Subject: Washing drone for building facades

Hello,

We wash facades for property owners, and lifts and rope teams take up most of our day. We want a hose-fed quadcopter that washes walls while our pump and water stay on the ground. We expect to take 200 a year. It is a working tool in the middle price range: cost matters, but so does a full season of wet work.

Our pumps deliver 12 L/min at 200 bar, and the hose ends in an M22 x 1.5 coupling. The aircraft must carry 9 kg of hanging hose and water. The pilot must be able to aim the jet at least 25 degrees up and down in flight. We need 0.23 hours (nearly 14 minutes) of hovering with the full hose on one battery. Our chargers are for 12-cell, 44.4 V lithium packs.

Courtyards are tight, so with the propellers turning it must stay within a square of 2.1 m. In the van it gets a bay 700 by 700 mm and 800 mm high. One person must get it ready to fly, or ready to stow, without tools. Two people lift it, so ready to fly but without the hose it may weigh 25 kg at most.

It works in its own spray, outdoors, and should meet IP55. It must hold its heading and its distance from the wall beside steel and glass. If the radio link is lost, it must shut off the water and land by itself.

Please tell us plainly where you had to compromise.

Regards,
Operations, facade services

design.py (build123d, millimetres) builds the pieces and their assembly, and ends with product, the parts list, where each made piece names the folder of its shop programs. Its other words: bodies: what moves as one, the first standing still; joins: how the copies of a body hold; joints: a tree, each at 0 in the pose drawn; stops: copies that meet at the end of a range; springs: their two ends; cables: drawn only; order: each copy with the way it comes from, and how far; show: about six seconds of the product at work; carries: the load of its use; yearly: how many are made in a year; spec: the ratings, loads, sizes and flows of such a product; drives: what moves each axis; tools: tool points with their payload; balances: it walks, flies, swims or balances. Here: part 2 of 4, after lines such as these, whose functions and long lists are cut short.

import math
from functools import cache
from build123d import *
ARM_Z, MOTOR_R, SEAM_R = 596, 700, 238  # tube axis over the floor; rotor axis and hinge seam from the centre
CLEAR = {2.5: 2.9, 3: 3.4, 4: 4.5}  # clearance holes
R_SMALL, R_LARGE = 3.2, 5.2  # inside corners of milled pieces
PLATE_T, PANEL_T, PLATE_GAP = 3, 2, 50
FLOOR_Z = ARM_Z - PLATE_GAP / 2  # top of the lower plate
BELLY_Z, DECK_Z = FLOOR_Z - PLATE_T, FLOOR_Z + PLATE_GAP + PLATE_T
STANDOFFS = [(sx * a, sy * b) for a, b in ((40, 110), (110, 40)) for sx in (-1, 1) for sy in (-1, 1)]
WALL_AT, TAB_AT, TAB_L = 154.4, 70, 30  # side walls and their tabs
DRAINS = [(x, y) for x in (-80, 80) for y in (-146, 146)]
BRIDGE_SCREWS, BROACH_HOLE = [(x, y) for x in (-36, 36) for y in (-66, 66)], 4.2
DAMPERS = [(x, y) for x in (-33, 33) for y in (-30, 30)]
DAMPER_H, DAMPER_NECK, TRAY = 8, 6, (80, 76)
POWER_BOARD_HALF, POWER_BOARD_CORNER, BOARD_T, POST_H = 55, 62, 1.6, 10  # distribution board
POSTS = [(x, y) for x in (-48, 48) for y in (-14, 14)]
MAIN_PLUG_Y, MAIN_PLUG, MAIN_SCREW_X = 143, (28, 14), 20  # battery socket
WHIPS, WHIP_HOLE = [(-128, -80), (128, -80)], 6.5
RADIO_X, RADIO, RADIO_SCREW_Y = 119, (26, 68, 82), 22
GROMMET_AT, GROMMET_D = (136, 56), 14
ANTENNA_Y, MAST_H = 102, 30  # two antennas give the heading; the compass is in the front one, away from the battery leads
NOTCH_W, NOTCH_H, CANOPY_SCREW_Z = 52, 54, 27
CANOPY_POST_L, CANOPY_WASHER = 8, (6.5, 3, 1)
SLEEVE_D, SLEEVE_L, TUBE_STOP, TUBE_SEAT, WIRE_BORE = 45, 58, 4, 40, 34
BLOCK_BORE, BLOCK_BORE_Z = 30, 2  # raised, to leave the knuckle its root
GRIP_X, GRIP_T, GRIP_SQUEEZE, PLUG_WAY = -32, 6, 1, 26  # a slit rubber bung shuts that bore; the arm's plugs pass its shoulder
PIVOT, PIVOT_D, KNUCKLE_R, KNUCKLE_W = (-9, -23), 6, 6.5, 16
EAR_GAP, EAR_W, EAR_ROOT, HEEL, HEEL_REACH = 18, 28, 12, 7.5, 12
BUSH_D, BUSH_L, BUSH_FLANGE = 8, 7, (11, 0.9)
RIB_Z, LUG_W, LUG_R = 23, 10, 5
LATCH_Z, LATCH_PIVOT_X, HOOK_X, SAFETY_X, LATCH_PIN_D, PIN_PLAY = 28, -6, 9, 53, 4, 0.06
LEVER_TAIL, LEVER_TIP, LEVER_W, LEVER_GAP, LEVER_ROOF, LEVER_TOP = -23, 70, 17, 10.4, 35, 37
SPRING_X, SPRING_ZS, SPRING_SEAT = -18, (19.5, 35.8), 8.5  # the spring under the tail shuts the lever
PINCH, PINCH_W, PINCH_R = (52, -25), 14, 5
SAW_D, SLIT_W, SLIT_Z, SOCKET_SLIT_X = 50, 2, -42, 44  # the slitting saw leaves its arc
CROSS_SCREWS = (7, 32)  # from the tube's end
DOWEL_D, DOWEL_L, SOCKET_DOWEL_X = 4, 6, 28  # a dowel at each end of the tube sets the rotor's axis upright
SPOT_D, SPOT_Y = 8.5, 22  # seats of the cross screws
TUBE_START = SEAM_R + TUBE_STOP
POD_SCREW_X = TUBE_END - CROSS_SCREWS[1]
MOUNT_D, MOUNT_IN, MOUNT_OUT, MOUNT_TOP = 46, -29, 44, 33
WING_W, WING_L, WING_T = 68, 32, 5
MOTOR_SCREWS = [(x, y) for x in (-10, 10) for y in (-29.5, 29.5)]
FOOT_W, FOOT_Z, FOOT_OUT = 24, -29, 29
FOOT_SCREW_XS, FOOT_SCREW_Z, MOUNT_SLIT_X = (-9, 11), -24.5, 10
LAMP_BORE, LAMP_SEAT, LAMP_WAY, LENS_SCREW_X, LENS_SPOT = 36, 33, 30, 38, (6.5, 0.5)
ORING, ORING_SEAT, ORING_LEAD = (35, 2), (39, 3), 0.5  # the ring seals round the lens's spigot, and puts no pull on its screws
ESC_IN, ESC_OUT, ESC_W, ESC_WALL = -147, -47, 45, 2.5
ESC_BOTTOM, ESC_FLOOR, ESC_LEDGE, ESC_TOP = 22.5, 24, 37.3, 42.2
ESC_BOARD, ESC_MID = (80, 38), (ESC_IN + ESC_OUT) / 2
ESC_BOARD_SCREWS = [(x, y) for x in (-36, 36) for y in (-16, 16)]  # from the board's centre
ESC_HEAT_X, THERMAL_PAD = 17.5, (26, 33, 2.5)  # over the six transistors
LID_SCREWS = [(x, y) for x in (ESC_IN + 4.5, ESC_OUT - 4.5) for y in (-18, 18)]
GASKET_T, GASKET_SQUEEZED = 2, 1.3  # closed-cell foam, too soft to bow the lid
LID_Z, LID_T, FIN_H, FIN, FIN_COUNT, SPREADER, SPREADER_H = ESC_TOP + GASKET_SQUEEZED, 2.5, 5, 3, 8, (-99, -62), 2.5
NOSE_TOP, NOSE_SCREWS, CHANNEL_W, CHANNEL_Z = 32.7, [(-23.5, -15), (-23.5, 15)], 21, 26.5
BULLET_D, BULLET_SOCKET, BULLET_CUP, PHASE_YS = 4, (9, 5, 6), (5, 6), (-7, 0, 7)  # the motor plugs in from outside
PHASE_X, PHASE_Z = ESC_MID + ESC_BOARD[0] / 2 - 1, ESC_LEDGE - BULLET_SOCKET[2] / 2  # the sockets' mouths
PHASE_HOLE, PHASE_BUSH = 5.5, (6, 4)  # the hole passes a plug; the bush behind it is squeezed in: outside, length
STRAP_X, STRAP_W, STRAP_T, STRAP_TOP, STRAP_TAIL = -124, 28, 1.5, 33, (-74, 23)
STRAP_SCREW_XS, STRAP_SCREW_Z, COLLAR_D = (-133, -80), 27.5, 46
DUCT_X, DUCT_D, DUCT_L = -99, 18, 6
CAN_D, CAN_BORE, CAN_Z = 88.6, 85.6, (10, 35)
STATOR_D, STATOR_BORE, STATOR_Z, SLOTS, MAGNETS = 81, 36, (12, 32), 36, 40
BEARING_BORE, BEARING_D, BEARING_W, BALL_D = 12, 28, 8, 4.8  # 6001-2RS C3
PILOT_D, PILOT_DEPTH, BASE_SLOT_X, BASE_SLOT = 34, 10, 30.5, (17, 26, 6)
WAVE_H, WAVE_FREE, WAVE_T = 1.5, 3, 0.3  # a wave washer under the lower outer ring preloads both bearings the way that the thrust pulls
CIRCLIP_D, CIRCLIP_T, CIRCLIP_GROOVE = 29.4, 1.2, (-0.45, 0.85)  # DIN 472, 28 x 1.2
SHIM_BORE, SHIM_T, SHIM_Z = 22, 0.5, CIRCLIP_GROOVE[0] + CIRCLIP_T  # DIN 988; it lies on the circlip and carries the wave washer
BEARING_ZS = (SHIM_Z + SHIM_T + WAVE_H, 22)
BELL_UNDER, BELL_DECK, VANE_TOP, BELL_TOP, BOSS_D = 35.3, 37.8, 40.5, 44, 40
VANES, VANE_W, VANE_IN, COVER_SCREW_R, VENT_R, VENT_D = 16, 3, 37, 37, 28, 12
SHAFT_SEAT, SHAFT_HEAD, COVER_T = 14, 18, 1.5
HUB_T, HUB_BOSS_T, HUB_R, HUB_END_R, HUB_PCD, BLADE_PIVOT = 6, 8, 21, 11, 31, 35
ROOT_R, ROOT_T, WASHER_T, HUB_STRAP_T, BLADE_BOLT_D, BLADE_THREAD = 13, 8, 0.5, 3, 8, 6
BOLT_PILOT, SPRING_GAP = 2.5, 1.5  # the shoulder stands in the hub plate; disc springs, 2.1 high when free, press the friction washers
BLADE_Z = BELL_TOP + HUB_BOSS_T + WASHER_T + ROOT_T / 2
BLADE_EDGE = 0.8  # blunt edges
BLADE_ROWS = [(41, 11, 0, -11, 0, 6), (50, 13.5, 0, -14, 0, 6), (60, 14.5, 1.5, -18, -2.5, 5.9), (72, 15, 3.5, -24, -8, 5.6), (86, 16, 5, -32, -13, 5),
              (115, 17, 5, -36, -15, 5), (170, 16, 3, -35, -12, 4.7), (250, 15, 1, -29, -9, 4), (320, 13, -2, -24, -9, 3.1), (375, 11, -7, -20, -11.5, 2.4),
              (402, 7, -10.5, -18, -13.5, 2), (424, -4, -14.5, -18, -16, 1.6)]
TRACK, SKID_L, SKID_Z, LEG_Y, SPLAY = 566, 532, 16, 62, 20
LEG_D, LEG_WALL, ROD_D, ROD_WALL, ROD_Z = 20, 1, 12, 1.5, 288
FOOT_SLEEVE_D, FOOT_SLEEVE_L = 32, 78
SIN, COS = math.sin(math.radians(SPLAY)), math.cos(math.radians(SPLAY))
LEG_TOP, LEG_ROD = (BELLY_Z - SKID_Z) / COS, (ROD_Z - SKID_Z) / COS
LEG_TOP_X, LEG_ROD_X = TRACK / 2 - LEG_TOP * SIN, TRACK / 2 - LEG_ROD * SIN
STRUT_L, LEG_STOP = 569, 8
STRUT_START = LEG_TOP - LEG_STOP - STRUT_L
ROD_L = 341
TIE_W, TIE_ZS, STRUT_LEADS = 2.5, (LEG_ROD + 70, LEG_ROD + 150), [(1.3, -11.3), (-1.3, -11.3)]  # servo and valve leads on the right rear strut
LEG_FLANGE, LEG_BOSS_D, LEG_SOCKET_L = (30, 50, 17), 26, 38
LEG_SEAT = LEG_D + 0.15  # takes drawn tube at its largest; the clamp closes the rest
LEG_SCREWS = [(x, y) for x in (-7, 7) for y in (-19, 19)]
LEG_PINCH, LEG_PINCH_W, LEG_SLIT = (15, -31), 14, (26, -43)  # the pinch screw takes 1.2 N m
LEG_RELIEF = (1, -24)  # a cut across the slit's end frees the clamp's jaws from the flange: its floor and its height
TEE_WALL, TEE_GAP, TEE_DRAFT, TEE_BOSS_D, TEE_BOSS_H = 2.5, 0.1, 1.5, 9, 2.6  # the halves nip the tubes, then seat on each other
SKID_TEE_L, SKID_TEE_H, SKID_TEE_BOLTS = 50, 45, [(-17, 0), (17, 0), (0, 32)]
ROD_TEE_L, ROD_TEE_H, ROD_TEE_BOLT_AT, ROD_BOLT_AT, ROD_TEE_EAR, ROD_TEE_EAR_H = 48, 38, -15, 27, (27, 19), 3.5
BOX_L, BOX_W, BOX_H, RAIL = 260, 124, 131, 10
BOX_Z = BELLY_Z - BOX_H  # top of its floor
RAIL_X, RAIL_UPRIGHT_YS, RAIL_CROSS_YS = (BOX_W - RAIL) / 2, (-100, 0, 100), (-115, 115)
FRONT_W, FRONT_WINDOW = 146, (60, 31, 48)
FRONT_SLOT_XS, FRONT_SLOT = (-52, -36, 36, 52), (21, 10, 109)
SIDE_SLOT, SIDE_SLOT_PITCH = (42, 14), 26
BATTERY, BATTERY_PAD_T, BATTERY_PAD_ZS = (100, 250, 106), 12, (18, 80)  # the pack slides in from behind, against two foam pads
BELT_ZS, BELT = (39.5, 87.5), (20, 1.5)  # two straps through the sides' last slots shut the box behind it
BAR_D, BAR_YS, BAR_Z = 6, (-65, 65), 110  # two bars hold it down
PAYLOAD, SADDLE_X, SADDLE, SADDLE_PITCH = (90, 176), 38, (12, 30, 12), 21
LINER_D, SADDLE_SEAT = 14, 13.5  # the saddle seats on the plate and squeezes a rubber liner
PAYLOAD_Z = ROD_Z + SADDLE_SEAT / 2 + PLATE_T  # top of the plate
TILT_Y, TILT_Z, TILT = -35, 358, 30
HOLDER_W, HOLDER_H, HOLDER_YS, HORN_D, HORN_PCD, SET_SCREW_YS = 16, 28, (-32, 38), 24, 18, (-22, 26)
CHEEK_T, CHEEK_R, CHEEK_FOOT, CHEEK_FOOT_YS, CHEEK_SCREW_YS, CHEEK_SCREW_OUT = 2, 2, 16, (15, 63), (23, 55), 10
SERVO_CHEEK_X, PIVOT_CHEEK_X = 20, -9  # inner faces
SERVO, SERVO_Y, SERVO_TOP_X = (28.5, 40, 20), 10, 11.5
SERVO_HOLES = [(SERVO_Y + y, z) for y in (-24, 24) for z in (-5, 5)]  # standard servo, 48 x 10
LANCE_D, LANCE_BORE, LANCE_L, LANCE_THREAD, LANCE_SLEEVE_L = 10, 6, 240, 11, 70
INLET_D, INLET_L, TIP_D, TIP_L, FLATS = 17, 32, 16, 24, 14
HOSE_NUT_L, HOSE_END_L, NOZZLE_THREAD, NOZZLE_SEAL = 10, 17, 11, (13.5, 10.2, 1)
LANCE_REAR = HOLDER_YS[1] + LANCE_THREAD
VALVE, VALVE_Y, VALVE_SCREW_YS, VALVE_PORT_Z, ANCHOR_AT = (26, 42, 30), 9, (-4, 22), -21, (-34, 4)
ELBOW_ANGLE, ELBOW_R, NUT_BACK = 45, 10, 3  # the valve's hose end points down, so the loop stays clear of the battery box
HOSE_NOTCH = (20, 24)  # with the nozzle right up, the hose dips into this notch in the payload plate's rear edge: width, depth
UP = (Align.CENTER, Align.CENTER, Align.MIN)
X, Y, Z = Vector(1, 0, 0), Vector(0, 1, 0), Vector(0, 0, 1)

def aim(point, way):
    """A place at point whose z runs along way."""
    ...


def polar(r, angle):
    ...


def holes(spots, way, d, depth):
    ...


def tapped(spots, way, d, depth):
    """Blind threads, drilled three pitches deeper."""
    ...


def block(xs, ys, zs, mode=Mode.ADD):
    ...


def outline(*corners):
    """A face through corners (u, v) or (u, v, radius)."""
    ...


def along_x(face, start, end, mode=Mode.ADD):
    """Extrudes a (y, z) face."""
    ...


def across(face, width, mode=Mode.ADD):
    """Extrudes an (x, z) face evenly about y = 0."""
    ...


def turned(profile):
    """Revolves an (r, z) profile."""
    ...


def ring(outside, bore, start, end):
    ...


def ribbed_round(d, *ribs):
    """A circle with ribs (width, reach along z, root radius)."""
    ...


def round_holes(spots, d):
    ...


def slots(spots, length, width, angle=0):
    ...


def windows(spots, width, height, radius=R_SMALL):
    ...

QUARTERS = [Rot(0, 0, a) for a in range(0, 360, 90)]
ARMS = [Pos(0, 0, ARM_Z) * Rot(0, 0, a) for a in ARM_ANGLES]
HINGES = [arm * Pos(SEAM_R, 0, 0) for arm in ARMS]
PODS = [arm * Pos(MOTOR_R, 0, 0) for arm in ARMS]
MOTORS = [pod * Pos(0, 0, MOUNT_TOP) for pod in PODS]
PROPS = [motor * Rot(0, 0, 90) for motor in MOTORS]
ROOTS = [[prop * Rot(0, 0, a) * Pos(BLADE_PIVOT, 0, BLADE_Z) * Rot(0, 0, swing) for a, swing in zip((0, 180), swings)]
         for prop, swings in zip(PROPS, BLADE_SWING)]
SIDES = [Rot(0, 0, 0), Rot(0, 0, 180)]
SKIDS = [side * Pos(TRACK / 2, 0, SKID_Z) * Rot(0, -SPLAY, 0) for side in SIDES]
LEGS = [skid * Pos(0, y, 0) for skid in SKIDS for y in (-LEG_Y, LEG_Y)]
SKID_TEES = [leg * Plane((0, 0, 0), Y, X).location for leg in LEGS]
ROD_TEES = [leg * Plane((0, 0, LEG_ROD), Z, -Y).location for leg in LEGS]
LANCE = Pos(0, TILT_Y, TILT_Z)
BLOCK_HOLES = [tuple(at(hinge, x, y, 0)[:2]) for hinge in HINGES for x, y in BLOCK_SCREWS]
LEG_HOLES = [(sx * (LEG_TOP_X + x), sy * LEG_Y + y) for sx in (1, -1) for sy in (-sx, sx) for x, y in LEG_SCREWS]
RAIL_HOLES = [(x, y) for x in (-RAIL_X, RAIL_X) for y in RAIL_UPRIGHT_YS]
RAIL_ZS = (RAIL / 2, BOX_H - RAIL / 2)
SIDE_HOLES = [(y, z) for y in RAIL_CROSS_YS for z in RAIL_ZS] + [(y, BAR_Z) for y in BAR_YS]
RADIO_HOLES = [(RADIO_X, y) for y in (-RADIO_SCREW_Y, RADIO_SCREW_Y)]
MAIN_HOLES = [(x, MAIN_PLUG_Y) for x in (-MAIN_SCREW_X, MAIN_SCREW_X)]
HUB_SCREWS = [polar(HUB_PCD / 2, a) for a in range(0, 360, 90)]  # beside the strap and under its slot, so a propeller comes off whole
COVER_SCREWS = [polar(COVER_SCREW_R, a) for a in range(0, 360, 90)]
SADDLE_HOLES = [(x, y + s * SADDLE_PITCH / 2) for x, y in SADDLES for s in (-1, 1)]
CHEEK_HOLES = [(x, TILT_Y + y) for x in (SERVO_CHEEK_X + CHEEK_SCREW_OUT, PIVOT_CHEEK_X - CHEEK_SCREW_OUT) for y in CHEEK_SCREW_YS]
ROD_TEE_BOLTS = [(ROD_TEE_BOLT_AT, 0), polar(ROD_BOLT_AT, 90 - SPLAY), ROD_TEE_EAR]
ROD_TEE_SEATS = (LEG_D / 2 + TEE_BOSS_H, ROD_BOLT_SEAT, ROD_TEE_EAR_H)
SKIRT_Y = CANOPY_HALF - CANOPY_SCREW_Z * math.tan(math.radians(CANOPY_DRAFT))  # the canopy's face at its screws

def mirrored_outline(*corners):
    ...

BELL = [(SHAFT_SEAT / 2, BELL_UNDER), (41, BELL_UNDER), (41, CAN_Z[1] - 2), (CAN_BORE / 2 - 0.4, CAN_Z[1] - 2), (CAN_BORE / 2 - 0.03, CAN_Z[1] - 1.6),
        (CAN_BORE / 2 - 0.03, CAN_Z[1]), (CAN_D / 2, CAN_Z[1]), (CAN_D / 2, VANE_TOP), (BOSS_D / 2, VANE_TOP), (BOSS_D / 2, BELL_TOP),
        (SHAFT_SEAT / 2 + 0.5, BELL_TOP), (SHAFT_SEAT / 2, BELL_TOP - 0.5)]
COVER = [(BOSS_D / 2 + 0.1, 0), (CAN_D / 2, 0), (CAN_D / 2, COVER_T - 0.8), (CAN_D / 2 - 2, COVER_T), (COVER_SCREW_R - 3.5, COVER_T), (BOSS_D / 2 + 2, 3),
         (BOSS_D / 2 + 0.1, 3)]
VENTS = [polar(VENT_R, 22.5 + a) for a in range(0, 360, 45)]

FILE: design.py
def make_motor_bell():
    with BuildPart() as part:
        turned(BELL)
        with BuildSketch(Plane.XY.offset(BELL_DECK)):  # the vanes pump cooling air out under the cover
            Circle(CAN_D)
            Circle(BOSS_D / 2, mode=Mode.SUBTRACT)
            with PolarLocations(VANE_IN + 6, VANES):
                SlotOverall(12, VANE_W, mode=Mode.SUBTRACT)
            with PolarLocations(COVER_SCREW_R + 5, len(COVER_SCREWS)):
                SlotCenterToCenter(10, 6, mode=Mode.SUBTRACT)
        extrude(amount=BELL_TOP, mode=Mode.SUBTRACT)
        holes([(x, y, BELL_UNDER) for x, y in VENTS], Z, VENT_D, BELL_TOP)
        holes([(x, y, BELL_UNDER) for x, y in HUB_SCREWS], Z, 4, BELL_TOP)
        holes([(x, y, BELL_UNDER) for x, y in COVER_SCREWS], Z, 2.5, BELL_TOP)
    return part.part


def make_motor_cover():
    with BuildPart() as part:
        turned(COVER)
        holes([(x, y, 0) for x, y in COVER_SCREWS], Z, CLEAR[2.5], COVER_T)
    return part.part


# ---- Propeller
def make_hub_plate():
    rise = math.degrees(math.acos((HUB_R - HUB_END_R) / BLADE_PIVOT))
    (ax, ay), (bx, by) = polar(HUB_R, rise), polar(HUB_END_R, rise)
    with BuildPart() as part:
        with BuildSketch():
            Circle(HUB_R)
            add(mirrored_outline((-BLADE_PIVOT - bx, by), (-ax, ay), (ax, ay), (BLADE_PIVOT + bx, by)))
            with Locations((-BLADE_PIVOT, 0), (BLADE_PIVOT, 0)):
                Circle(HUB_END_R)
            round_holes([(0, 0)], SHAFT_HEAD)
            round_holes(HUB_SCREWS, CLEAR[4])
        extrude(amount=HUB_T)
        pivots = [(x, 0, HUB_BOSS_T) for x in (-BLADE_PIVOT, BLADE_PIVOT)]
        with Locations(*[aim(spot, -Z) for spot in pivots]):
            Cylinder(HUB_END_R, HUB_BOSS_T - HUB_T, align=UP)
        holes(pivots, -Z, BLADE_THREAD, HUB_BOSS_T)
        holes(pivots, -Z, BLADE_BOLT_D, BOLT_PILOT)
    return part.part


def make_hub_strap():
    with BuildPart() as part:
        with BuildSketch():
            SlotCenterToCenter(2 * BLADE_PIVOT, 2 * HUB_END_R)
            slots([(0, 0)], 46, 8)
            round_holes([(-BLADE_PIVOT, 0), (BLADE_PIVOT, 0)], BLADE_BOLT_D)
        extrude(amount=HUB_STRAP_T)
    return part.part


CHORD_STEPS = (0, 0.04, 0.12, 0.3, 0.55, 0.8, 1)
THICKNESS_STEPS = (0, 0.42, 0.76, 1, 0.8, 0.38, 0)
NECK_R, NECK_STEPS = 60, (0, 0.55, 0.9, 1, 1, 0.88, 0)  # the neck is a solid tang, nearly as thick all across


def camber_line(row, hand, side=0):
    """Points from the leading to the trailing edge: the mean line, or the upper (1) or lower (-1) face."""
    r, lead_y, lead_z, trail_y, trail_z, thick = row
    arch = 0.035 * max(lead_y - trail_y - 22, 0)
    return [Vector(r - BLADE_PIVOT, hand * (lead_y + (trail_y - lead_y) * s),
                   lead_z + (trail_z - lead_z) * s + 4 * arch * s * (1 - s) + side * (BLADE_EDGE + (thick - BLADE_EDGE) * t) / 2)
            for s, t in zip(CHORD_STEPS, NECK_STEPS if r <= NECK_R else THICKNESS_STEPS)]


def blade_section(row, hand):
    upper, lower = camber_line(row, hand, 1), camber_line(row, hand, -1)
    return Face(Wire([Edge.make_spline(upper, parameters=list(CHORD_STEPS)), Edge.make_line(upper[-1], lower[-1]),
                      Edge.make_spline(lower, parameters=list(CHORD_STEPS)), Edge.make_line(lower[0], upper[0])]))


def blade(hand):
    with BuildPart() as part:
        loft([blade_section(row, hand) for row in BLADE_ROWS])
        turned([(0, -ROOT_T / 2), (ROOT_R - 0.15, -ROOT_T / 2), (ROOT_R, 0), (ROOT_R - 0.15, ROOT_T / 2), (0, ROOT_T / 2)])
        holes([(0, 0, -ROOT_T)], Z, BLADE_BOLT_D + 0.2, 2 * ROOT_T)
        for s in (-1, 1):  # ring grooves under the washers keep the root's wall even
            revolve(Plane.XZ * outline((7.4, s * 1.8), (10, s * 1.8), (10.2, s * ROOT_T), (7.2, s * ROOT_T)), Axis.Z, mode=Mode.SUBTRACT)
    return part.part


def make_blade_ccw():
    return blade(1)


def make_blade_cw():
    return blade(-1)


# ---- Landing gear
LEG_UP = Vector(SIN, 0, COS)  # the vertical, as a leg sees it
LEG_TAPS = [Vector(x * COS, y, -x * SIN) for x, y in LEG_SCREWS]


def make_leg_socket():
    with BuildPart() as part:
        with BuildSketch(Plane.XY.offset(-LEG_FLANGE[2])):
            RectangleRounded(*LEG_FLANGE[:2], 6)
        extrude(amount=LEG_FLANGE[2] + 8)
        extrude(Plane.XY.offset(-LEG_SOCKET_L) * ribbed_round(LEG_BOSS_D, (LEG_PINCH_W, LEG_PINCH[0] + 5, R_SMALL)), LEG_SOCKET_L - LEG_FLANGE[2])
        split(bisect_by=Plane((0, 0, 0), z_dir=LEG_UP), keep=Keep.BOTTOM)
        holes([(0, 0, -LEG_STOP)], -Z, LEG_SEAT, LEG_SOCKET_L)
        tapped(LEG_TAPS, -LEG_UP, 4, 8.5)
        holes([(0, *LEG_PINCH)], X, CLEAR[4], LEG_D)
        holes([(LEG_PINCH_W / 2, *LEG_PINCH)], X, SPOT_D, LEG_D)
        holes([(0, *LEG_PINCH)], -X, 4, LEG_D)
        with BuildSketch(Plane.YZ):
            with Locations(LEG_SLIT):
                Circle(SAW_D / 2)
        extrude(amount=SLIT_W / 2, both=True, mode=Mode.SUBTRACT)
        floor, level = LEG_RELIEF
        block((-LEG_D, LEG_D), (floor, LEG_BOSS_D), (level - SLIT_W / 2, level + SLIT_W / 2), Mode.SUBTRACT)
    return part.part


def tube(d, wall, length, cross_holes):
    """A tube along z with M3 bolt holes (z, way)."""
    with BuildPart() as part:
        with BuildSketch():
            Circle(d / 2)
            Circle(d / 2 - wall, mode=Mode.SUBTRACT)
        extrude(amount=length)
        for z, direction in cross_holes:
            holes([Z * z - direction * d], direction, CLEAR[3], 2 * d)
    return part.part


STRUT_HOLES = [(SKID_TEE_BOLTS[2][1] - STRUT_START, X), (LEG_ROD + ROD_TEE_BOLT_AT - STRUT_START, Y)]
SKID_HOLES = [(SKID_L / 2 + y + x, X) for y in (-LEG_Y, LEG_Y) for x, _ in SKID_TEE_BOLTS[:2]]
ROD_HOLES = [(ROD_L / 2 + s * (LEG_ROD_X - ROD_BOLT_AT), Y) for s in (-1, 1)]


def make_strut():
    return tube(LEG_D, LEG_WALL, STRUT_L, STRUT_HOLES)


def make_skid():
    return tube(LEG_D, LEG_WALL, SKID_L, SKID_HOLES)


def make_cross_rod():
    return tube(ROD_D, ROD_WALL, ROD_L, ROD_HOLES)


def make_skid_sleeve():
    return ring(FOOT_SLEEVE_D, LEG_D - 0.5, 0, FOOT_SLEEVE_L)


def tee_half(length, height, branch_d, angle, bolts, seats, ear=None):
    """Half of a split tee, z = 0 between the halves: the main tube runs along x, the branch at angle to it."""
    branch = Vector(polar(1, angle))
    with BuildPart() as part:
        for direction, d, reach in ((X, LEG_D, length / 2), (-X, LEG_D, length / 2), (branch, branch_d, height)):
            level, lift = polar(1, TEE_DRAFT)
            sleeve = Solid.make_cylinder(d / 2 + TEE_WALL - 0.1 * (direction is branch), reach + 1, Plane((0, 0, 0), x_dir=-Z, z_dir=direction))
            add(sleeve.split(Plane(direction * reach, z_dir=direction * level + Z * lift), Keep.BOTTOM))
        if ear:
            extrude(Plane.XY * outline((0, 0), (ear[0] - 6 * math.copysign(1, ear[0]), 0), (ear[0] + 9 * math.copysign(1, ear[0]), ear[1] + 1, 5),
                                       tuple(branch * (height - 4))[:2]), 2.9)
        for spot, seat in zip(bolts, seats):
            with Locations(spot):
                Cone(TEE_BOSS_D / 2, TEE_BOSS_D / 2 - 0.03 * seat, seat, align=UP)
        split(bisect_by=Plane.XY.offset(TEE_GAP), keep=Keep.TOP)
        add(tee_tubes(branch_d, angle), mode=Mode.SUBTRACT)
        holes(bolts, Z, CLEAR[3], LEG_D)
    return part.part


def tee_tubes(branch_d, angle):
    """The room of the two tubes in a tee."""
    return [Solid.make_cylinder(LEG_D / 2, 200, Plane((-100, 0, 0), x_dir=-Z, z_dir=X)),
            Solid.make_cylinder(branch_d / 2 + 0.01, 100, Plane((0, 0, 0), x_dir=-Z, z_dir=Vector(polar(1, angle))))]


def make_skid_tee_half():
    return tee_half(SKID_TEE_L, SKID_TEE_H, LEG_D, 90, SKID_TEE_BOLTS, [LEG_D / 2 + TEE_BOSS_H] * 3)


def make_rod_tee_right():
    return tee_half(ROD_TEE_L, ROD_TEE_H, ROD_D, 90 - SPLAY, ROD_TEE_BOLTS, ROD_TEE_SEATS, ROD_TEE_EAR)


def make_rod_tee_left():
    return mirror(make_rod_tee_right(), Plane.YZ)


# ---- Battery box
def make_box_rail():
    with BuildPart() as part:
        Box(RAIL, BOX_L, RAIL)
        holes([(0, y, -RAIL / 2) for y in RAIL_UPRIGHT_YS], Z, 3, RAIL)
        holes([(-RAIL / 2, y, 0) for y in RAIL_CROSS_YS], X, 3, RAIL)
        tapped([(0, -BOX_L / 2, 0)], Y, 3, 8)
    return part.part


def make_box_front():
    half = FRONT_W / 2
    with BuildPart() as part:
        with BuildSketch():
            add(outline((-half, -PLATE_T, 2), (half, -PLATE_T, 2), (half, BOX_H), (-half, BOX_H)))
            windows([(0, FRONT_WINDOW[2])], *FRONT_WINDOW[:2])
            slots([(x, FRONT_SLOT[2]) for x in FRONT_SLOT_XS], *FRONT_SLOT[:2], 90)
            slots([(0, FRONT_SLOT[2] + 3)], 26, 6)
            windows([(-half, 18), (-half, 79)], 20, 19, 2)  # strap notches
            slots([(half - 14, 16), (half - 14, 76)], 20, 9)
            slots([(half - 10, FRONT_WINDOW[2])], 24, 5, 90)
            round_holes([(x, z) for x in (-RAIL_X, RAIL_X) for z in RAIL_ZS], CLEAR[3])
        extrude(amount=PANEL_T)
    return part.part


def make_box_side():
    with BuildPart() as part:
        with BuildSketch():
            Rectangle(BOX_L, BOX_H, align=(Align.CENTER, Align.MIN))
            slots([(SIDE_SLOT_PITCH * i, BOX_H / 2 + z) for i in range(-4, 5) for z in (-26, 26)], *SIDE_SLOT, 90)
            round_holes(SIDE_HOLES, CLEAR[3])
        extrude(amount=PANEL_T)
    return part.part


def make_box_floor():
    with BuildPart() as part:
        with BuildSketch():
            Rectangle(BOX_W + 2 * PANEL_T, BOX_L)
            slots([(x, y) for x in (-22, 0, 22) for y in (-92, 0, 92)], 56, 13, 90)
            round_holes(RAIL_HOLES, CLEAR[3])
        extrude(amount=PLATE_T)
    return part.part


def make_battery_pad():
    with BuildPart() as part:
        with BuildSketch():
            RectangleRounded(BATTERY[0] - 16, 24, 3)
        extrude(amount=BATTERY_PAD_T)
    return part.part


# ---- Spray unit
def make_payload_plate():
    with BuildPart() as part:
        with BuildSketch() as face:
            RectangleRounded(*PAYLOAD, 4)
            windows([(-15, -53), (15, -53)], 18, 32)
            windows([(-15, 49), (15, 49)], 18, 20)
            slots([(0, PAYLOAD[1] / 2)], 2 * HOSE_NOTCH[1], HOSE_NOTCH[0], 90)
            fillet(face.vertices().sort_by_distance((0, PAYLOAD[1] / 2, 0))[:2], R_SMALL)
            round_holes(SADDLE_HOLES + CHEEK_HOLES, CLEAR[3])
            round_holes([(0, y) for y in VALVE_SCREW_YS], CLEAR[4])
            round_holes([ANCHOR_AT], 5.5)
        extrude(amount=PLATE_T)
    return part.part


def make_rod_saddle():
    top = SADDLE_SEAT / 2
    half, low = SADDLE[1] / 2, -top - 3
    with BuildPart() as part:
        with BuildSketch(Plane.YZ):
            add(outline((-half, top), (-half, top - SADDLE[2], 2), (-6, low, 3), (6, low, 3), (half, top - SADDLE[2], 2), (half, top)))
            slots([(0, top)], 2 * SADDLE_SEAT, SADDLE_SEAT, 90)
        extrude(amount=SADDLE[0] / 2, both=True)
        holes([(0, s * SADDLE_PITCH / 2, top) for s in (-1, 1)], -Z, 3, 2 * ROD_D)
    return part.part


def make_saddle_liner():
    return ring(LINER_D, ROD_D - 0.3, 0, SADDLE[0])


CHEEK_BASE = PAYLOAD_Z - TILT_Z


def cheek(inner_x, side, head):
    """An upright sheet under the corners head, with its foot bent outward."""
    bend = CHEEK_R + CHEEK_T
    with BuildPart() as part:
        along_x(outline((CHEEK_FOOT_YS[0], CHEEK_BASE + bend), (CHEEK_FOOT_YS[1], CHEEK_BASE + bend), (CHEEK_FOOT_YS[1], CHEEK_BASE + 14, 6), *head,
                        (CHEEK_FOOT_YS[0], CHEEK_BASE + 14, 6)),
                *sorted((inner_x, inner_x + side * CHEEK_T)))
        a, b, c, top = inner_x, inner_x + side * CHEEK_T, inner_x + side * CHEEK_FOOT, CHEEK_BASE + bend + 1
        foot = outline((a, top), (a, CHEEK_BASE, bend), (c, CHEEK_BASE), (c, CHEEK_BASE + CHEEK_T), (b, CHEEK_BASE + CHEEK_T, CHEEK_R), (b, top))
        extrude(Plane.XZ.offset(-CHEEK_FOOT_YS[0]) * foot, CHEEK_FOOT_YS[1] - CHEEK_FOOT_YS[0], dir=Y)
        holes([(inner_x + side * CHEEK_SCREW_OUT, y, CHEEK_BASE) for y in CHEEK_SCREW_YS], Z, CLEAR[3], CHEEK_T)
    return part.part


def make_servo_cheek():
    with BuildPart() as part:
        add(cheek(SERVO_CHEEK_X, 1, [(SERVO_Y + 31, 15, 4), (SERVO_Y - 31, 15, 4), (SERVO_Y - 31, -15, 4)]))
        with BuildSketch(Plane.YZ):
            with Locations((SERVO_Y, 0)):
                Rectangle(SERVO[1] + 0.6, SERVO[2] + 0.6)
            with Locations(*SERVO_HOLES):
                Circle(CLEAR[3] / 2)
        extrude(amount=2 * SERVO_CHEEK_X, mode=Mode.SUBTRACT)
    return part.part


def make_pivot_cheek():
    with BuildPart() as part:
        add(cheek(PIVOT_CHEEK_X, -1, [(6, 11, 8), (-11, 11, 8), (-11, -7, 8)]))
        holes([(0, 0, 0)], -X, BUSH_D, HOLDER_W)
    return part.part


HORN_SCREW_ZS = (-HORN_PCD / 2, HORN_PCD / 2)
TRUNNION_X = PIVOT_CHEEK_X - BUSH_L


def make_lance_holder():
    (front, rear), half, high = HOLDER_YS, HOLDER_W / 2, HOLDER_H / 2
    with BuildPart() as part:
        along_x(outline((front, -8), (-12, -high, 10), (12, -high, 10), (rear, -8), (rear, high, 2), (front, high, 2)), -half, half)
        with Locations(aim((-half, 0, 0), -X)):
            Cylinder((PIVOT_D - PIN_PLAY) / 2, -TRUNNION_X - half, align=UP)
        holes([(0, front, 0)], Y, LANCE_D + 0.1, rear - front)
        holes([(-half, 0, z) for z in HORN_SCREW_ZS], X, CLEAR[3], HOLDER_W)
        holes([(-half, 0, z) for z in HORN_SCREW_ZS], X, 6, 3)
        holes([(0, y, high) for y in SET_SCREW_YS], -Z, 4, high)
    return part.part


# M10 x 1 at both ends of the lance, M14 x 1.5 for the hose
LANCE_TUBE = [(LANCE_BORE / 2, 0), (LANCE_D / 2 - 0.7, 0), (LANCE_D / 2, 0.7), (LANCE_D / 2, LANCE_L - 0.7), (LANCE_D / 2 - 0.7, LANCE_L),
              (LANCE_BORE / 2, LANCE_L)]
TAIL_D, TAIL_L, INLET_TAP = 14, 14, LANCE_THREAD + 2
INLET = [(LANCE_D / 2, 0), (INLET_D / 2 - 0.5, 0), (INLET_D / 2, 0.5), (INLET_D / 2, INLET_L - TAIL_L), (TAIL_D / 2 - 1.1, INLET_L - TAIL_L),
         (TAIL_D / 2 - 1.1, INLET_L - TAIL_L + 3), (TAIL_D / 2, INLET_L - TAIL_L + 3), (TAIL_D / 2, INLET_L - 1), (TAIL_D / 2 - 1, INLET_L),
         (LANCE_BORE / 2, INLET_L), (LANCE_BORE / 2, INLET_TAP + 2), (LANCE_D / 2 - 0.5, INLET_TAP + 2), (LANCE_D / 2 - 0.5, INLET_TAP),
         (LANCE_D / 2, INLET_TAP)]
TIP = [(LANCE_D / 2, 0), (TIP_D / 2 - 1, 0), (TIP_D / 2, 1), (TIP_D / 2, TIP_L - 1), (TIP_D / 2 - 1, TIP_L), (LANCE_D / 2, TIP_L)]
FLAT_ZS = (4, 15)


def spanner_flats():
    for s in (-1, 1):
        block((s * FLATS / 2, s * FLATS), (-FLATS, FLATS), FLAT_ZS, Mode.SUBTRACT)


def make_lance_tube():
    with BuildPart() as part:
        turned(LANCE_TUBE)
    return part.part


def make_lance_sleeve():
    return ring(LANCE_D + 4, LANCE_D - 0.3, 0, LANCE_SLEEVE_L)


def make_lance_inlet():
    with BuildPart() as part:
        turned(INLET)
        spanner_flats()
    return part.part


def make_nozzle_holder():
    with BuildPart() as part:
        turned(TIP)
        spanner_flats()
    return part.part


# ---- Standard parts
def hex_socket(top, across_flats, depth):
    with BuildSketch(Plane.XY.offset(top)) as face:
        RegularPolygon(across_flats / 2, 6, major_radius=False)
    extrude(face.sketch, -depth, mode=Mode.SUBTRACT)


def shank(d, length):
    return [(0, -length), (0.38 * d, -length), (d / 2, 0.12 * d - length), (d / 2, 0)]


@cache
def cap_screw(d, length):  # ISO 4762
    head = {3: 5.5, 4: 7}[d]
    with BuildPart() as part:
        turned([*shank(d, length), (head / 2, 0), (head / 2, 0.9 * d), (0.45 * head, d), (0, d)])
        hex_socket(d, {3: 2.5, 4: 3}[d], 0.55 * d)
    return part.part


@cache
def button_screw(d, length):  # ISO 7380
    head, high, key = {2.5: (4.7, 1.4, 1.5), 3: (5.7, 1.65, 2), 4: (7.6, 2.2, 2.5), 5: (9.5, 2.75, 3)}[d]
    with BuildPart() as part:
        turned([*shank(d, length), (head / 2, 0), (head / 2, 0.15 * high), (0.4 * head, 0.62 * high), (0.24 * head, high), (0, high)])
        hex_socket(high, key, 0.6 * high)
    return part.part


def set_screw():
    with BuildPart() as part:
        turned([*shank(4, 8), (0, 0)])
        hex_socket(0, 2, 3)
    return part.part


BLADE_STACK, BOLT_THREAD = BOLT_PILOT + 2 * WASHER_T + ROOT_T + HUB_STRAP_T + SPRING_GAP, HUB_BOSS_T - BOLT_PILOT


def shoulder_screw():
    r, core, tip = BLADE_BOLT_D / 2 - 0.02, BLADE_THREAD / 2, -BLADE_STACK - BOLT_THREAD
    with BuildPart() as part:
        turned([(0, tip), (core - 0.5, tip), (core, tip + 0.5), (core, -BLADE_STACK), (r, -BLADE_STACK), (r, 0), (6.5, 0), (6.5, 2.2), (5.7, 3), (0, 3)])
        hex_socket(3, 4, 2.5)
    return part.part


def dowel():  # ISO 2338
    r = DOWEL_D / 2
    with BuildPart() as part:
        turned([(0, 0), (r - 0.4, 0), (r, 0.4), (r, DOWEL_L - 0.4), (r - 0.4, DOWEL_L), (0, DOWEL_L)])
    return part.part


def disc_springs(outer=8, inner=4.1, t=0.6, land=0.5):  # DIN 2093, two in series, as fitted
    h = SPRING_GAP / 2 - t
    with BuildPart() as part:
        turned([(inner, 0), (inner + land, 0), (outer, h), (outer, SPRING_GAP - h), (inner + land, SPRING_GAP), (inner, SPRING_GAP),
                (inner, SPRING_GAP - t), (outer - land, SPRING_GAP / 2), (inner, t)])
    return part.part


def wave_washer(outside=27.4, bore=22.4):  # as fitted
    crests = [(outside / 2 * (i / 2 - 1), (WAVE_H - WAVE_T) * (i % 2)) for i in range(5)]
    band = [(x + dx, z) for x, z in crests for dx in (-1.5, 1.5)]
    with BuildPart() as part:
        across(outline(*band, *[(x, z + WAVE_T) for x, z in reversed(band)]), 2 * outside)
        add(ring(outside, bore, 0, WAVE_H), mode=Mode.INTERSECT)
    return part.part


@cache
def nut(d, across_flats, hex_height, height):
    with BuildPart() as part:
        with BuildSketch():
            RegularPolygon(across_flats / 2, 6, major_radius=False)
        extrude(amount=hex_height)
        Cylinder(0.47 * across_flats, height, align=UP)
        holes([(0, 0, 0)], Z, d, height)
    return part.part


def broaching_nut(height):
    # Its knurled shank, 4.7 across, cuts its own splines in the laminate; it is drawn smooth at the hole's size
    with BuildPart() as part:
        turned([(1.5, -1.5), (BROACH_HOLE / 2 + 0.02, -1.5), (BROACH_HOLE / 2 + 0.02, 0), (2.8, 0), (2.8, height), (1.5, height)])
    return part.part


def e_clip(groove, outside, thick):
    with BuildPart() as part:
        add(ring(outside, groove, 0, thick))
        block((0, outside), (-0.42 * groove, 0.42 * groove), (0, thick), Mode.SUBTRACT)
    return part.part


def bearing_ring(outer):
    # The row of balls is drawn as one round bead on the outer ring, which runs in the inner ring's raceway
    with BuildPart() as part:
        add(ring(BEARING_D, 17.7, 0, BEARING_W) if outer else ring(17.1, BEARING_BORE, 0, BEARING_W))
        with Locations((0, 0, BEARING_W / 2)):
            Torus((BEARING_BORE + BEARING_D) / 4, BALL_D / 2 + (0 if outer else 0.1), mode=Mode.ADD if outer else Mode.SUBTRACT)
    return part.part


def circlip():
    with BuildPart() as part:
        add(ring(CIRCLIP_D, 24, 0, CIRCLIP_T))
        block((0, CIRCLIP_D), (-2.5, 2.5), (0, CIRCLIP_T), Mode.SUBTRACT)
    return part.part


def o_ring():
    with BuildPart() as part:
        Torus(sum(ORING) / 2, ORING[1] / 2)
    return part.part


def safety_pin():
    r = LATCH_PIN_D / 2 - 0.03
    with BuildPart() as part:
        turned([(0, -LEVER_W - 3), (r - 0.5, -LEVER_W - 3), (r, -LEVER_W - 2.5), (r, 0), (3.8, 0), (3.8, 3), (1.8, 3), (1.8, 4.5), (0, 4.5)])
    return part.part


def grommet():
    with BuildPart() as part:
        turned([(5.5, -1.5), (8, -1.5), (8, 0), (GROMMET_D / 2, 0), (GROMMET_D / 2, PLATE_T), (8, PLATE_T), (8, PLATE_T + 1.5), (5.5, PLATE_T + 1.5)])
    return part.part


def drain_plug():
    neck = CLEAR[3] / 2
    with BuildPart() as part:
        turned([(0, 4), (4, 4), (4, 0), (neck, 0), (neck, -PLATE_T), (neck + 0.3, -PLATE_T), (1, -PLATE_T - 2), (0, -PLATE_T - 2)])
    return part.part


def damper():
    neck, top = DAMPER_NECK / 2, DAMPER_H + PANEL_T
    with BuildPart() as part:
        turned([(1.5, -PLATE_T - 2), (3.2, -PLATE_T - 2), (4, -PLATE_T), (neck, -PLATE_T), (neck, 0), (4.5, 0), (6, DAMPER_H / 2, 3), (4.5, DAMPER_H),
                (neck, DAMPER_H), (neck, top), (4, top), (3.2, top + 2), (1.5, top + 2)])
    return part.part


def eye_bolt():
    with BuildPart() as part:
        turned([(0, 12), (2.5, 12), (2.5, 0), (5.5, 0), (5.5, -4), (0, -4)])
        with Locations((0, 0, -12)):
            Torus(8.5, 2.3, rotation=(0, 90, 0))
    return part.part


# ---- Bought units
def stator():
    low, high = STATOR_Z
    with BuildPart() as part:
        with BuildSketch(Plane.XY.offset(low)):
            Circle(STATOR_D / 2)
            Circle(STATOR_BORE / 2, mode=Mode.SUBTRACT)
            with PolarLocations(35, SLOTS, 180 / SLOTS):
                Rectangle(14, 1.2, mode=Mode.SUBTRACT)
        extrude(amount=high - low)
        with BuildSketch(Plane.XY.offset(low - 2.5)):  # the coils
            with PolarLocations(33.5, SLOTS):
                Rectangle(10, 3.6)
        extrude(amount=high - low + 5)
    return part.part


def magnet_ring():
    with BuildPart() as part:
        add(ring(CAN_D, CAN_BORE, *CAN_Z))
        with BuildSketch(Plane.XY.offset(STATOR_Z[0])):
            with PolarLocations(STATOR_D / 2 + 1.7, MAGNETS):
                Rectangle(2.4, 5.4)
        extrude(amount=STATOR_Z[1] - STATOR_Z[0])
    return part.part


def module(width, depth, height, radius=3):
    with BuildPart() as part:
        with BuildSketch():
            RectangleRounded(width, depth, radius)
        extrude(amount=height)
        chamfer(part.edges().group_by(Axis.Z)[-1], min(1, height / 4))
    return part.part


def gnss_puck():
    with BuildPart() as part:
        turned([(0, 0), (27, 0), (27, 15, 6), (0, 15)])
    return part.part


def antenna_mast():
    with BuildPart() as part:
        turned([(0, 0), (16, 0), (16, 2), (4, 5), (4, MAST_H - 5), (16, MAST_H - 2), (16, MAST_H), (0, MAST_H)])
    return part.part

def radio():
    with BuildPart() as part:
        block((-RADIO[0] / 2, RADIO[0] / 2), (-RADIO[1] / 2, RADIO[1] / 2), (-RADIO[2], 0))
        fillet(part.edges().filter_by(Axis.Y), 3)
        with Locations(aim((1, -RADIO[1] / 2, -58), -Y), aim((6, -RADIO[1] / 2, -73), -Y)):
            Cylinder(3.2, 8, align=UP)
        holes([(0, y, 0) for _, y in RADIO_HOLES], -Z, 3, 7)
    return part.part


def whip():
    with BuildPart() as part:
        turned([(0, 9), (3.175, 9), (3.175, 0), (5, 0), (5, -20), (3.8, -26), (3, -125, 2), (0, -125)])  # SMA bulkhead, 1/4-36
    return part.part


def main_socket():
    with BuildPart() as part:
        add(module(2 * MAIN_SCREW_X + 8, MAIN_PLUG[1] + 4, 8))
        with BuildSketch():
            RectangleRounded(MAIN_PLUG[0] - 0.4, MAIN_PLUG[1] - 0.4, R_SMALL)
            RectangleRounded(MAIN_PLUG[0] - 4, MAIN_PLUG[1] - 4, 2, mode=Mode.SUBTRACT)
        extrude(amount=-12)
        holes([(x, 0, 0) for x, _ in MAIN_HOLES], Z, 3, 8)
    return part.part


def main_plug():
    with BuildPart() as part:
        with BuildSketch():
            RectangleRounded(MAIN_PLUG[0] - 3.96, MAIN_PLUG[1] - 3.96, 2)
        extrude(amount=-12)
        with BuildSketch(Plane.XY.offset(-12)):
            RectangleRounded(*MAIN_PLUG, R_SMALL)
        extrude(amount=-18)
    return part.part


XT90 = (22, 21, 10.4)


def xt90_key(inset):
    w, h = XT90[1] / 2 - inset, XT90[2] - inset
    return outline((-w, inset), (w - 2.5, inset), (w, inset + 2.5), (w, h - 2.5), (w - 2.5, h), (-w, h))


def power_socket():
    with BuildPart() as part:
        block((-XT90[0], 0), (-XT90[1] / 2, XT90[1] / 2), (0, XT90[2]))
        along_x(xt90_key(1), -10, 0, Mode.SUBTRACT)
    return part.part


def power_plug():
    with BuildPart() as part:
        along_x(xt90_key(0.98), -10, 0)
        along_x(xt90_key(0), 0, 14)
    return part.part


def phase_socket():
    """z = 0 is its mouth."""
    length, width, height = BULLET_SOCKET
    with BuildPart() as part:
        block((-height / 2, height / 2), (-width / 2, width / 2), (-length, 0))
        holes([(0, 0, 0)], -Z, BULLET_D, length)
    return part.part


def phase_plug():
    r, cup, tip = BULLET_D / 2 + 0.02, BULLET_CUP[0] / 2, 0.5 - BULLET_SOCKET[0]
    with BuildPart() as part:
        turned([(0, tip), (r - 0.8, tip), (r, tip + 1.5), (r, 0), (cup, 0), (cup, BULLET_CUP[1]), (0, BULLET_CUP[1])])
    return part.part


def battery():
    rear = BATTERY[1] / 2
    with BuildPart() as part:
        add(module(*BATTERY, 5))
        with BuildSketch(Plane.XY.offset(12)):  # its handle
            with Locations((0, rear)):
                RectangleRounded(BATTERY[0] - 10, 60, 10)
                RectangleRounded(BATTERY[0] - 22, 48, 4, mode=Mode.SUBTRACT)
        extrude(amount=10)
    return part.part


def battery_strap():
    """It lies across the pack's rear face; each end goes round a side's edge and is folded back through its last slot."""
    t, inner, outer, rear, slot = BELT[1], BOX_W / 2, BOX_W / 2 + PANEL_T, BOX_L / 2, 4 * SIDE_SLOT_PITCH + SIDE_SLOT[1] / 2
    half = [(outer + t, rear + t, t), (outer + t, slot - t, t), (inner - t, slot - t, t), (inner - t, rear - 4), (inner, rear - 4), (inner, slot), (outer, slot),
            (outer, rear)]
    with BuildPart() as part:
        extrude(outline(*half, *[(-c[0], *c[1:]) for c in reversed(half)]), BELT[0] / 2, both=True)
    return part.part


def servo_case():
    with BuildPart() as part:
        block((SERVO_TOP_X, SERVO_TOP_X + SERVO[0]), (SERVO_Y - SERVO[1] / 2, SERVO_Y + SERVO[1] / 2), (-SERVO[2] / 2, SERVO[2] / 2))
        fillet(part.edges().filter_by(Axis.X), 1.5)
        block((SERVO_CHEEK_X - 2.5, SERVO_CHEEK_X), (SERVO_Y - 27.5, SERVO_Y + 27.5), (-9, 9))
        holes([(0, y, z) for y, z in SERVO_HOLES], X, CLEAR[3], SERVO_CHEEK_X)
        holes([(SERVO_TOP_X, 0, 0)], X, 6, 6)
    return part.part


def servo_horn():
    with BuildPart() as part:
        with Locations(aim((HOLDER_W / 2, 0, 0), X)):
            Cylinder(HORN_D / 2, 3, align=UP)
            Cylinder(2.96, SERVO_TOP_X + 5.9 - HOLDER_W / 2, align=UP)
        holes([(HOLDER_W / 2, 0, z) for z in HORN_SCREW_ZS], X, 3, 3)
    return part.part


# The valve's seat and plunger stay undrawn
VALVE_OUT_Y, VALVE_IN_Z = VALVE_Y + VALVE[1] / 2 + 14, -VALVE[2] - 22


def valve():
    with BuildPart() as part:
        block((-VALVE[0] / 2, VALVE[0] / 2), (VALVE_Y - VALVE[1] / 2, VALVE_Y + VALVE[1] / 2), (-VALVE[2], 0))
        with Locations(aim((0, 4, -19), X)):  # coil
            Cylinder(11, 43, align=UP)
        with Locations(aim((0, VALVE_OUT_Y, VALVE_PORT_Z), -Y)):  # hose tail, M14 x 1.5
            Cylinder(TAIL_D / 2, 16, align=UP)
        with Locations((0, 0, VALVE_IN_Z)):  # coupling, M22 x 1.5
            Cylinder(11, 14, align=UP)
            Cylinder(8, 23, align=UP)
        holes([(0, 0, VALVE_IN_Z)], Z, LANCE_BORE, VALVE_PORT_Z - VALVE_IN_Z + 3)
        holes([(0, VALVE_OUT_Y, VALVE_PORT_Z)], -Y, LANCE_BORE, VALVE_OUT_Y)
        holes([(0, y, 0) for y in VALVE_SCREW_YS], -Z, 4, 9)
    return part.part


def past_elbow(bend):
    return Pos(ELBOW_R, 0, NUT_BACK) * Rot(0, bend, 0) * Pos(-ELBOW_R, 0, -NUT_BACK)


def hose_end(bend=0):
    """z = 0 is the face that seals on a hose tail; an elbow turns toward x."""
    with BuildPart() as part:
        with BuildSketch(Plane.XY.offset(-HOSE_NUT_L)):
            RegularPolygon(8.5, 6, major_radius=False)
        extrude(amount=HOSE_NUT_L + NUT_BACK)
        holes([(0, 0, 0)], -Z, TAIL_D, HOSE_NUT_L)
        holes([(0, 0, 0)], Z, 4, NUT_BACK)
        if bend:
            with BuildSketch(Plane.XY.offset(NUT_BACK)):
                Circle(4)
                Circle(2, mode=Mode.SUBTRACT)
            revolve(axis=Axis((ELBOW_R, 0, NUT_BACK), Y), revolution_arc=bend)
        add(past_elbow(bend) * ring(11, 4, NUT_BACK, HOSE_END_L))
    return part.part


def cable_tie(*bundle):
    """A band round circles (x, y, diameter)."""
    with BuildPart() as part:
        with BuildSketch():
            for band, mode in ((1, Mode.ADD), (0.02, Mode.SUBTRACT)):
                make_hull([Pos(x, y) * Edge.make_circle(d / 2 + band) for x, y, d in bundle], mode=mode)
        extrude(amount=TIE_W, dir=Z)
    return part.part


def nozzle():
    with BuildPart() as part:
        turned([(2.5, -NOZZLE_THREAD), (LANCE_D / 2, -NOZZLE_THREAD), (LANCE_D / 2, 0), (6.5, 0), (6.5, 4), (4, 7), (0.6, 7), (0.6, 4), (2.5, 2)])
        block((-0.7, 0.7), (-5, 5), (5.5, 7), Mode.SUBTRACT)  # an upright slot keeps the fan between the front propellers
    return part.part


# ---- Every copy's place. A screw's z points to its head
def on(places, *local):
    return [place * spot for place in places for spot in local]


def upright(spots, z, sense=1):
    return [aim((x, y, z), sense * Z) for x, y in spots]


def both_sides(xs, y, z=0):
    return [aim((x, s * y, z), s * Y) for s in (-1, 1) for x in xs]


ALL_ROOTS = [root for pair in ROOTS for root in pair]
POWER_BOARD_Z = FLOOR_Z + POST_H
PAD_Z = POWER_BOARD_Z + BOARD_T
PLUG_Z = PAD_Z + XT90[2] / 2 - ARM_Z  # an arm's plug, from the tube's axis
TRAY_Z = DECK_Z + PLATE_T + DAMPER_H
LATCH_PINS = [(x, -LEVER_W / 2, LATCH_Z) for x in (LATCH_PIVOT_X, HOOK_X)]
LANCE_FRONT = LANCE_REAR - LANCE_L
TIP_START = LANCE_FRONT + LANCE_THREAD
TEE_SEAT = LEG_D / 2 + TEE_BOSS_H
SIDE_FACE = BOX_W / 2 + PANEL_T

PLACES = {
    "Lower plate": [Pos(0, 0, BELLY_Z)],
    "Upper plate": [Pos(0, 0, DECK_Z - PLATE_T)],
    "Side wall": on(QUARTERS, Pos(0, -WALL_AT - PANEL_T / 2, ARM_Z) * Rot(0, 0, 180) * Rot(90, 0, 0)),
    "Canopy post": on(QUARTERS, aim((0, -WALL_AT - PANEL_T / 2, BELLY_Z + CANOPY_SCREW_Z), -Y)),
    "Canopy seal": [Pos(0, 0, DECK_Z - PLATE_T)],
    "Press nut": upright(BRIDGE_SCREWS, DECK_Z - PLATE_T, -1),
    "Deck bridge": [Pos(0, 0, DECK_Z)],
    "Bridge screw": upright(BRIDGE_SCREWS, DECK_Z + PLATE_T),
    "Canopy": [Pos(0, 0, BELLY_Z)],
    "Canopy washer": on(QUARTERS, aim((0, -SKIRT_Y, BELLY_Z + CANOPY_SCREW_Z), -Y)),
    "Canopy screw": on(QUARTERS, aim((0, 0.2 - SKIRT_Y - CANOPY_WASHER[2], BELLY_Z + CANOPY_SCREW_Z), -Y)),  # locked by a nylon patch
    "Standoff": upright(STANDOFFS, FLOOR_Z),
    "Standoff screw": upright(STANDOFFS, BELLY_Z, -1) + upright(STANDOFFS, DECK_Z),
    "Block screw": upright(BLOCK_HOLES, BELLY_Z, -1) + upright(BLOCK_HOLES, DECK_Z),
    "Board post": upright(POSTS, FLOOR_Z),
    "Post screw": upright(POSTS, BELLY_Z, -1),
    "Distribution board": [Pos(0, 0, POWER_BOARD_Z)],
    "Distribution screw": upright(POSTS, POWER_BOARD_Z + BOARD_T),
    "Power socket": on(ARMS, Pos(POWER_BOARD_CORNER, 0, POWER_BOARD_Z + BOARD_T - ARM_Z)),
    "Power plug": on(ARMS, Pos(POWER_BOARD_CORNER, 0, POWER_BOARD_Z + BOARD_T - ARM_Z)),
    "Battery socket": [Pos(0, MAIN_PLUG_Y, FLOOR_Z)],
    "Battery socket screw": upright(MAIN_HOLES, BELLY_Z, -1),
    "Battery plug": [Pos(0, MAIN_PLUG_Y, FLOOR_Z)],
    "Grommet": [Pos(*GROMMET_AT, BELLY_Z)],
    "Drain plug": upright(DRAINS, BELLY_Z, -1),
    "Radio": [Pos(RADIO_X, 0, BELLY_Z)],
    "Radio screw": upright(RADIO_HOLES, FLOOR_Z),
    "Whip antenna": upright(WHIPS, BELLY_Z),
    "Whip nut": upright(WHIPS, FLOOR_Z),
    "Damper": upright(DAMPERS, DECK_Z + PLATE_T),
    "Controller tray": [Pos(0, 0, TRAY_Z)],
    "Flight controller": [Pos(0, 0, TRAY_Z + PANEL_T)],
    "Power module": [Pos(-112, 0, DECK_Z)],
    "Signal hub": [Pos(114, 0, DECK_Z)],
    "Antenna mast": upright([(0, -ANTENNA_Y), (0, ANTENNA_Y)], DECK_Z),
    "Satellite receiver": [Pos(0, -ANTENNA_Y, DECK_Z + MAST_H)],
    "Heading antenna": [Pos(0, ANTENNA_Y, DECK_Z + MAST_H)],
    "Wall radar": [Pos(0, -140, DECK_Z)],
    # Hinges
    "Hinge block": HINGES,
    "Cable grip": on(HINGES, Plane((GRIP_X, 0, BLOCK_BORE_Z), Y, X).location),
    "Cable tie": on(HINGES, Plane((GRIP_X, 0, BLOCK_BORE_Z), -Y, -X).location),
    "Pivot bush": on(HINGES, *both_sides([PIVOT[0]], KNUCKLE_W / 2, PIVOT[1])) + [LANCE * aim((PIVOT_CHEEK_X, 0, 0), X)],
    "Hinge socket": HINGES,
    "Hinge pin": on(HINGES, aim((PIVOT[0], -EAR_W / 2, PIVOT[1]), -Y)),
    "Hinge clip": on(HINGES, Plane((PIVOT[0], EAR_W / 2 + 0.15, PIVOT[1]), Z, Y).location),
    "Latch lever": HINGES,
    "Latch spring": on(HINGES, Pos(SPRING_X, 0, SPRING_ZS[0])),
    "Latch pin": on(HINGES, *[aim(spot, -Y) for spot in LATCH_PINS]),
    "Latch clip": on(HINGES, *[Plane((x, 0.12 - y, z), -Z, Y).location for x, y, z in LATCH_PINS]),
    "Safety pin": on(HINGES, aim((SAFETY_X, -LEVER_W / 2, LATCH_Z), -Y)),
    "Socket screw": on(HINGES, *both_sides([TUBE_STOP + x for x in CROSS_SCREWS], SPOT_Y)),
    "Socket pinch screw": on(HINGES, aim((PINCH[0], -PINCH_W / 2, PINCH[1]), -Y)),
    # Arms and pods
    "Arm tube": on(ARMS, Pos(TUBE_START, 0, 0)),
    "Socket dowel": on(HINGES, Pos(SOCKET_DOWEL_X, 0, RIB_Z - DOWEL_L)),
    "Mount dowel": on(PODS, Pos(0, 0, MOUNT_TOP - PILOT_DEPTH - DOWEL_L)),
    "Motor mount": PODS,
    "Mount screw": on(PODS, *both_sides([POD_SCREW_X], SPOT_Y)),
    "Mount pinch screw": on(PODS, *[aim((x, -FOOT_W / 2, FOOT_SCREW_Z), -Y) for x in FOOT_SCREW_XS]),
    "Lamp board": on(PODS, Pos(LAMP_SEAT, 0, 0) * Rot(0, 90, 0)),
    "Lens seal": on(PODS, Pos(MOUNT_OUT - ORING_SEAT[1] / 2, 0, 0) * Rot(0, 90, 0)),
    "Lens": on(PODS, Pos(MOUNT_OUT, 0, 0) * Rot(0, 90, 0)),
    "Lens screw": on(PODS, *both_sides([LENS_SCREW_X], MOUNT_D / 2 - LENS_SPOT[1])),
    "Strap collar": on(PODS, Pos(STRAP_X - STRAP_W / 2, 0, 0) * Rot(0, 90, 0)),
    "Lead grommet": on(PODS, Pos(DUCT_X, 0, ESC_FLOOR - DUCT_L)),
    "Controller housing": PODS,
    "Lead bush": on(PODS, *[aim((ESC_OUT - PHASE_BUSH[1] + 0.5, y, PHASE_Z), X) for y in PHASE_YS]),
    "Phase socket": on(PODS, *[Plane((PHASE_X, y, PHASE_Z), Z, X).location for y in PHASE_YS]),
    "Phase plug": on(PODS, *[aim((PHASE_X, y, PHASE_Z), X) for y in PHASE_YS]),
    "Nose screw": on(PODS, *upright(NOSE_SCREWS, NOSE_TOP - 3.5)),
    "Controller strap": PODS,
    "Strap screw": on(PODS, *both_sides(STRAP_SCREW_XS, ESC_W / 2 + STRAP_T, STRAP_SCREW_Z)),
    "Controller board": on(PODS, Pos(ESC_MID, 0, ESC_LEDGE)),
    "Controller board screw": on(PODS, *upright([(ESC_MID + x, y) for x, y in ESC_BOARD_SCREWS], ESC_LEDGE + BOARD_T)),
    "Thermal pad": on(PODS, Pos(ESC_MID + ESC_HEAT_X, 0, LID_Z - THERMAL_PAD[2])),
    "Lid gasket": on(PODS, Pos(0, 0, (ESC_TOP + LID_Z - GASKET_T) / 2)),
    "Controller lid": on(PODS, Pos(0, 0, LID_Z)),
    "Lid screw": on(PODS, *upright(LID_SCREWS, LID_Z + LID_T)),
    # Motors and propellers
    "Motor base": MOTORS,
    "Motor screw": on(MOTORS, *upright(MOTOR_SCREWS, -WING_T, -1)),
    "Stator": MOTORS,
    "Bearing outer ring": on(MOTORS, *[Pos(0, 0, z) for z in BEARING_ZS]),
    "Bearing inner ring": on(MOTORS, *[Pos(0, 0, z) for z in BEARING_ZS]),
    "Wave washer": on(MOTORS, Pos(0, 0, SHIM_Z + SHIM_T)),
    "Bearing shim": on(MOTORS, Pos(0, 0, SHIM_Z)),
    "Circlip": on(MOTORS, Pos(0, 0, CIRCLIP_GROOVE[0])),
    "Motor shaft": MOTORS,
    "Inner spacer": MOTORS,
    "Shaft washer": on(MOTORS, Pos(0, 0, BEARING_ZS[0] - 1.5)),
    "Shaft screw": on(MOTORS, aim((0, 0, BEARING_ZS[0] - 1.5), -Z)),
    "Motor bell": MOTORS,
    "Magnet ring": MOTORS,
    "Motor cover": on(MOTORS, Pos(0, 0, VANE_TOP)),
    "Cover screw": on(MOTORS, *upright(COVER_SCREWS, VANE_TOP + COVER_T)),
    "Hub plate": on(PROPS, Pos(0, 0, BELL_TOP)),
    "Hub screw": on(PROPS, *upright(HUB_SCREWS, BELL_TOP + HUB_T)),
    "Blade washer": on(ALL_ROOTS, Pos(0, 0, -ROOT_T / 2 - WASHER_T), Pos(0, 0, ROOT_T / 2)),
    "Blade CCW": ROOTS[0] + ROOTS[2],
    "Blade CW": ROOTS[1] + ROOTS[3],
    "Hub strap": on(PROPS, Pos(0, 0, BLADE_Z + ROOT_T / 2 + WASHER_T)),
    "Blade spring": on(ALL_ROOTS, Pos(0, 0, ROOT_T / 2 + WASHER_T + HUB_STRAP_T)),
    "Blade bolt": on(ALL_ROOTS, Pos(0, 0, ROOT_T / 2 + WASHER_T + HUB_STRAP_T + SPRING_GAP)),
    # Landing gear
    "Leg socket": on(LEGS, Pos(0, 0, LEG_TOP)),
    "Leg screw": upright(LEG_HOLES, FLOOR_Z),
    "Leg pinch screw": on(LEGS, aim((LEG_PINCH_W / 2, LEG_PINCH[0], LEG_TOP + LEG_PINCH[1]), X)),
    "Strut": on(LEGS, Pos(0, 0, STRUT_START)),
    "Strut tie": [LEGS[1] * Pos(0, 0, z) for z in TIE_ZS],
    "Skid": on(SKIDS, Pos(0, -SKID_L / 2, 0) * Rot(-90, 0, 0)),
    "Skid sleeve": on(SKIDS, *[aim((0, s * (SKID_L / 2 - FOOT_SLEEVE_L), 0), s * Y) for s in (-1, 1)]),
    "Skid tee half": on(SKID_TEES, Pos(), Rot(0, 180, 0)),
    "Skid tee bolt": on(SKID_TEES, *upright(SKID_TEE_BOLTS, TEE_SEAT)),
    "Skid tee nut": on(SKID_TEES, *upright(SKID_TEE_BOLTS, -TEE_SEAT, -1)),
    "Cross rod": [Pos(-ROD_L / 2, y, ROD_Z) * Rot(0, 90, 0) for y in (-LEG_Y, LEG_Y)],
    "Rod tee right": ROD_TEES,
    "Rod tee left": on(ROD_TEES, Rot(0, 180, 0)),
    "Strut bolt": on(ROD_TEES, Pos(*ROD_TEE_BOLTS[0], ROD_TEE_SEATS[0])),
    "Rod bolt": on(ROD_TEES, Pos(*ROD_TEE_BOLTS[1], ROD_TEE_SEATS[1])),
    "Ear bolt": on(ROD_TEES, Pos(*ROD_TEE_BOLTS[2], ROD_TEE_SEATS[2])),
    "Rod tee nut": on(ROD_TEES, *[aim((*spot, -seat), -Z) for spot, seat in zip(ROD_TEE_BOLTS, ROD_TEE_SEATS)]),
    # Battery box
    "Box rail": [Pos(x, 0, BOX_Z + z) for z in RAIL_ZS for x in (-RAIL_X, RAIL_X)],
    "Rail screw": upright(RAIL_HOLES, BOX_Z - PLATE_T, -1) + upright(RAIL_HOLES, FLOOR_Z),
    "Box side": on(SIDES, Plane((BOX_W / 2, 0, BOX_Z), Y, X).location),
    "Side screw": on(SIDES, *[aim((SIDE_FACE, y, BOX_Z + z), X) for z in RAIL_ZS for y in RAIL_CROSS_YS]),
    "Box front": [Pos(0, -BOX_L / 2, BOX_Z) * Rot(90, 0, 0)],
    "Front screw": [aim((x, -BOX_L / 2 - PANEL_T, BOX_Z + z), -Y) for z in RAIL_ZS for x in (-RAIL_X, RAIL_X)],
    "Box floor": [Pos(0, 0, BOX_Z - PLATE_T)],
    "Box bar": [aim((-BOX_W / 2, y, BOX_Z + BAR_Z), X) for y in BAR_YS],
    "Bar screw": on(SIDES, *[aim((SIDE_FACE, y, BOX_Z + BAR_Z), X) for y in BAR_YS]),
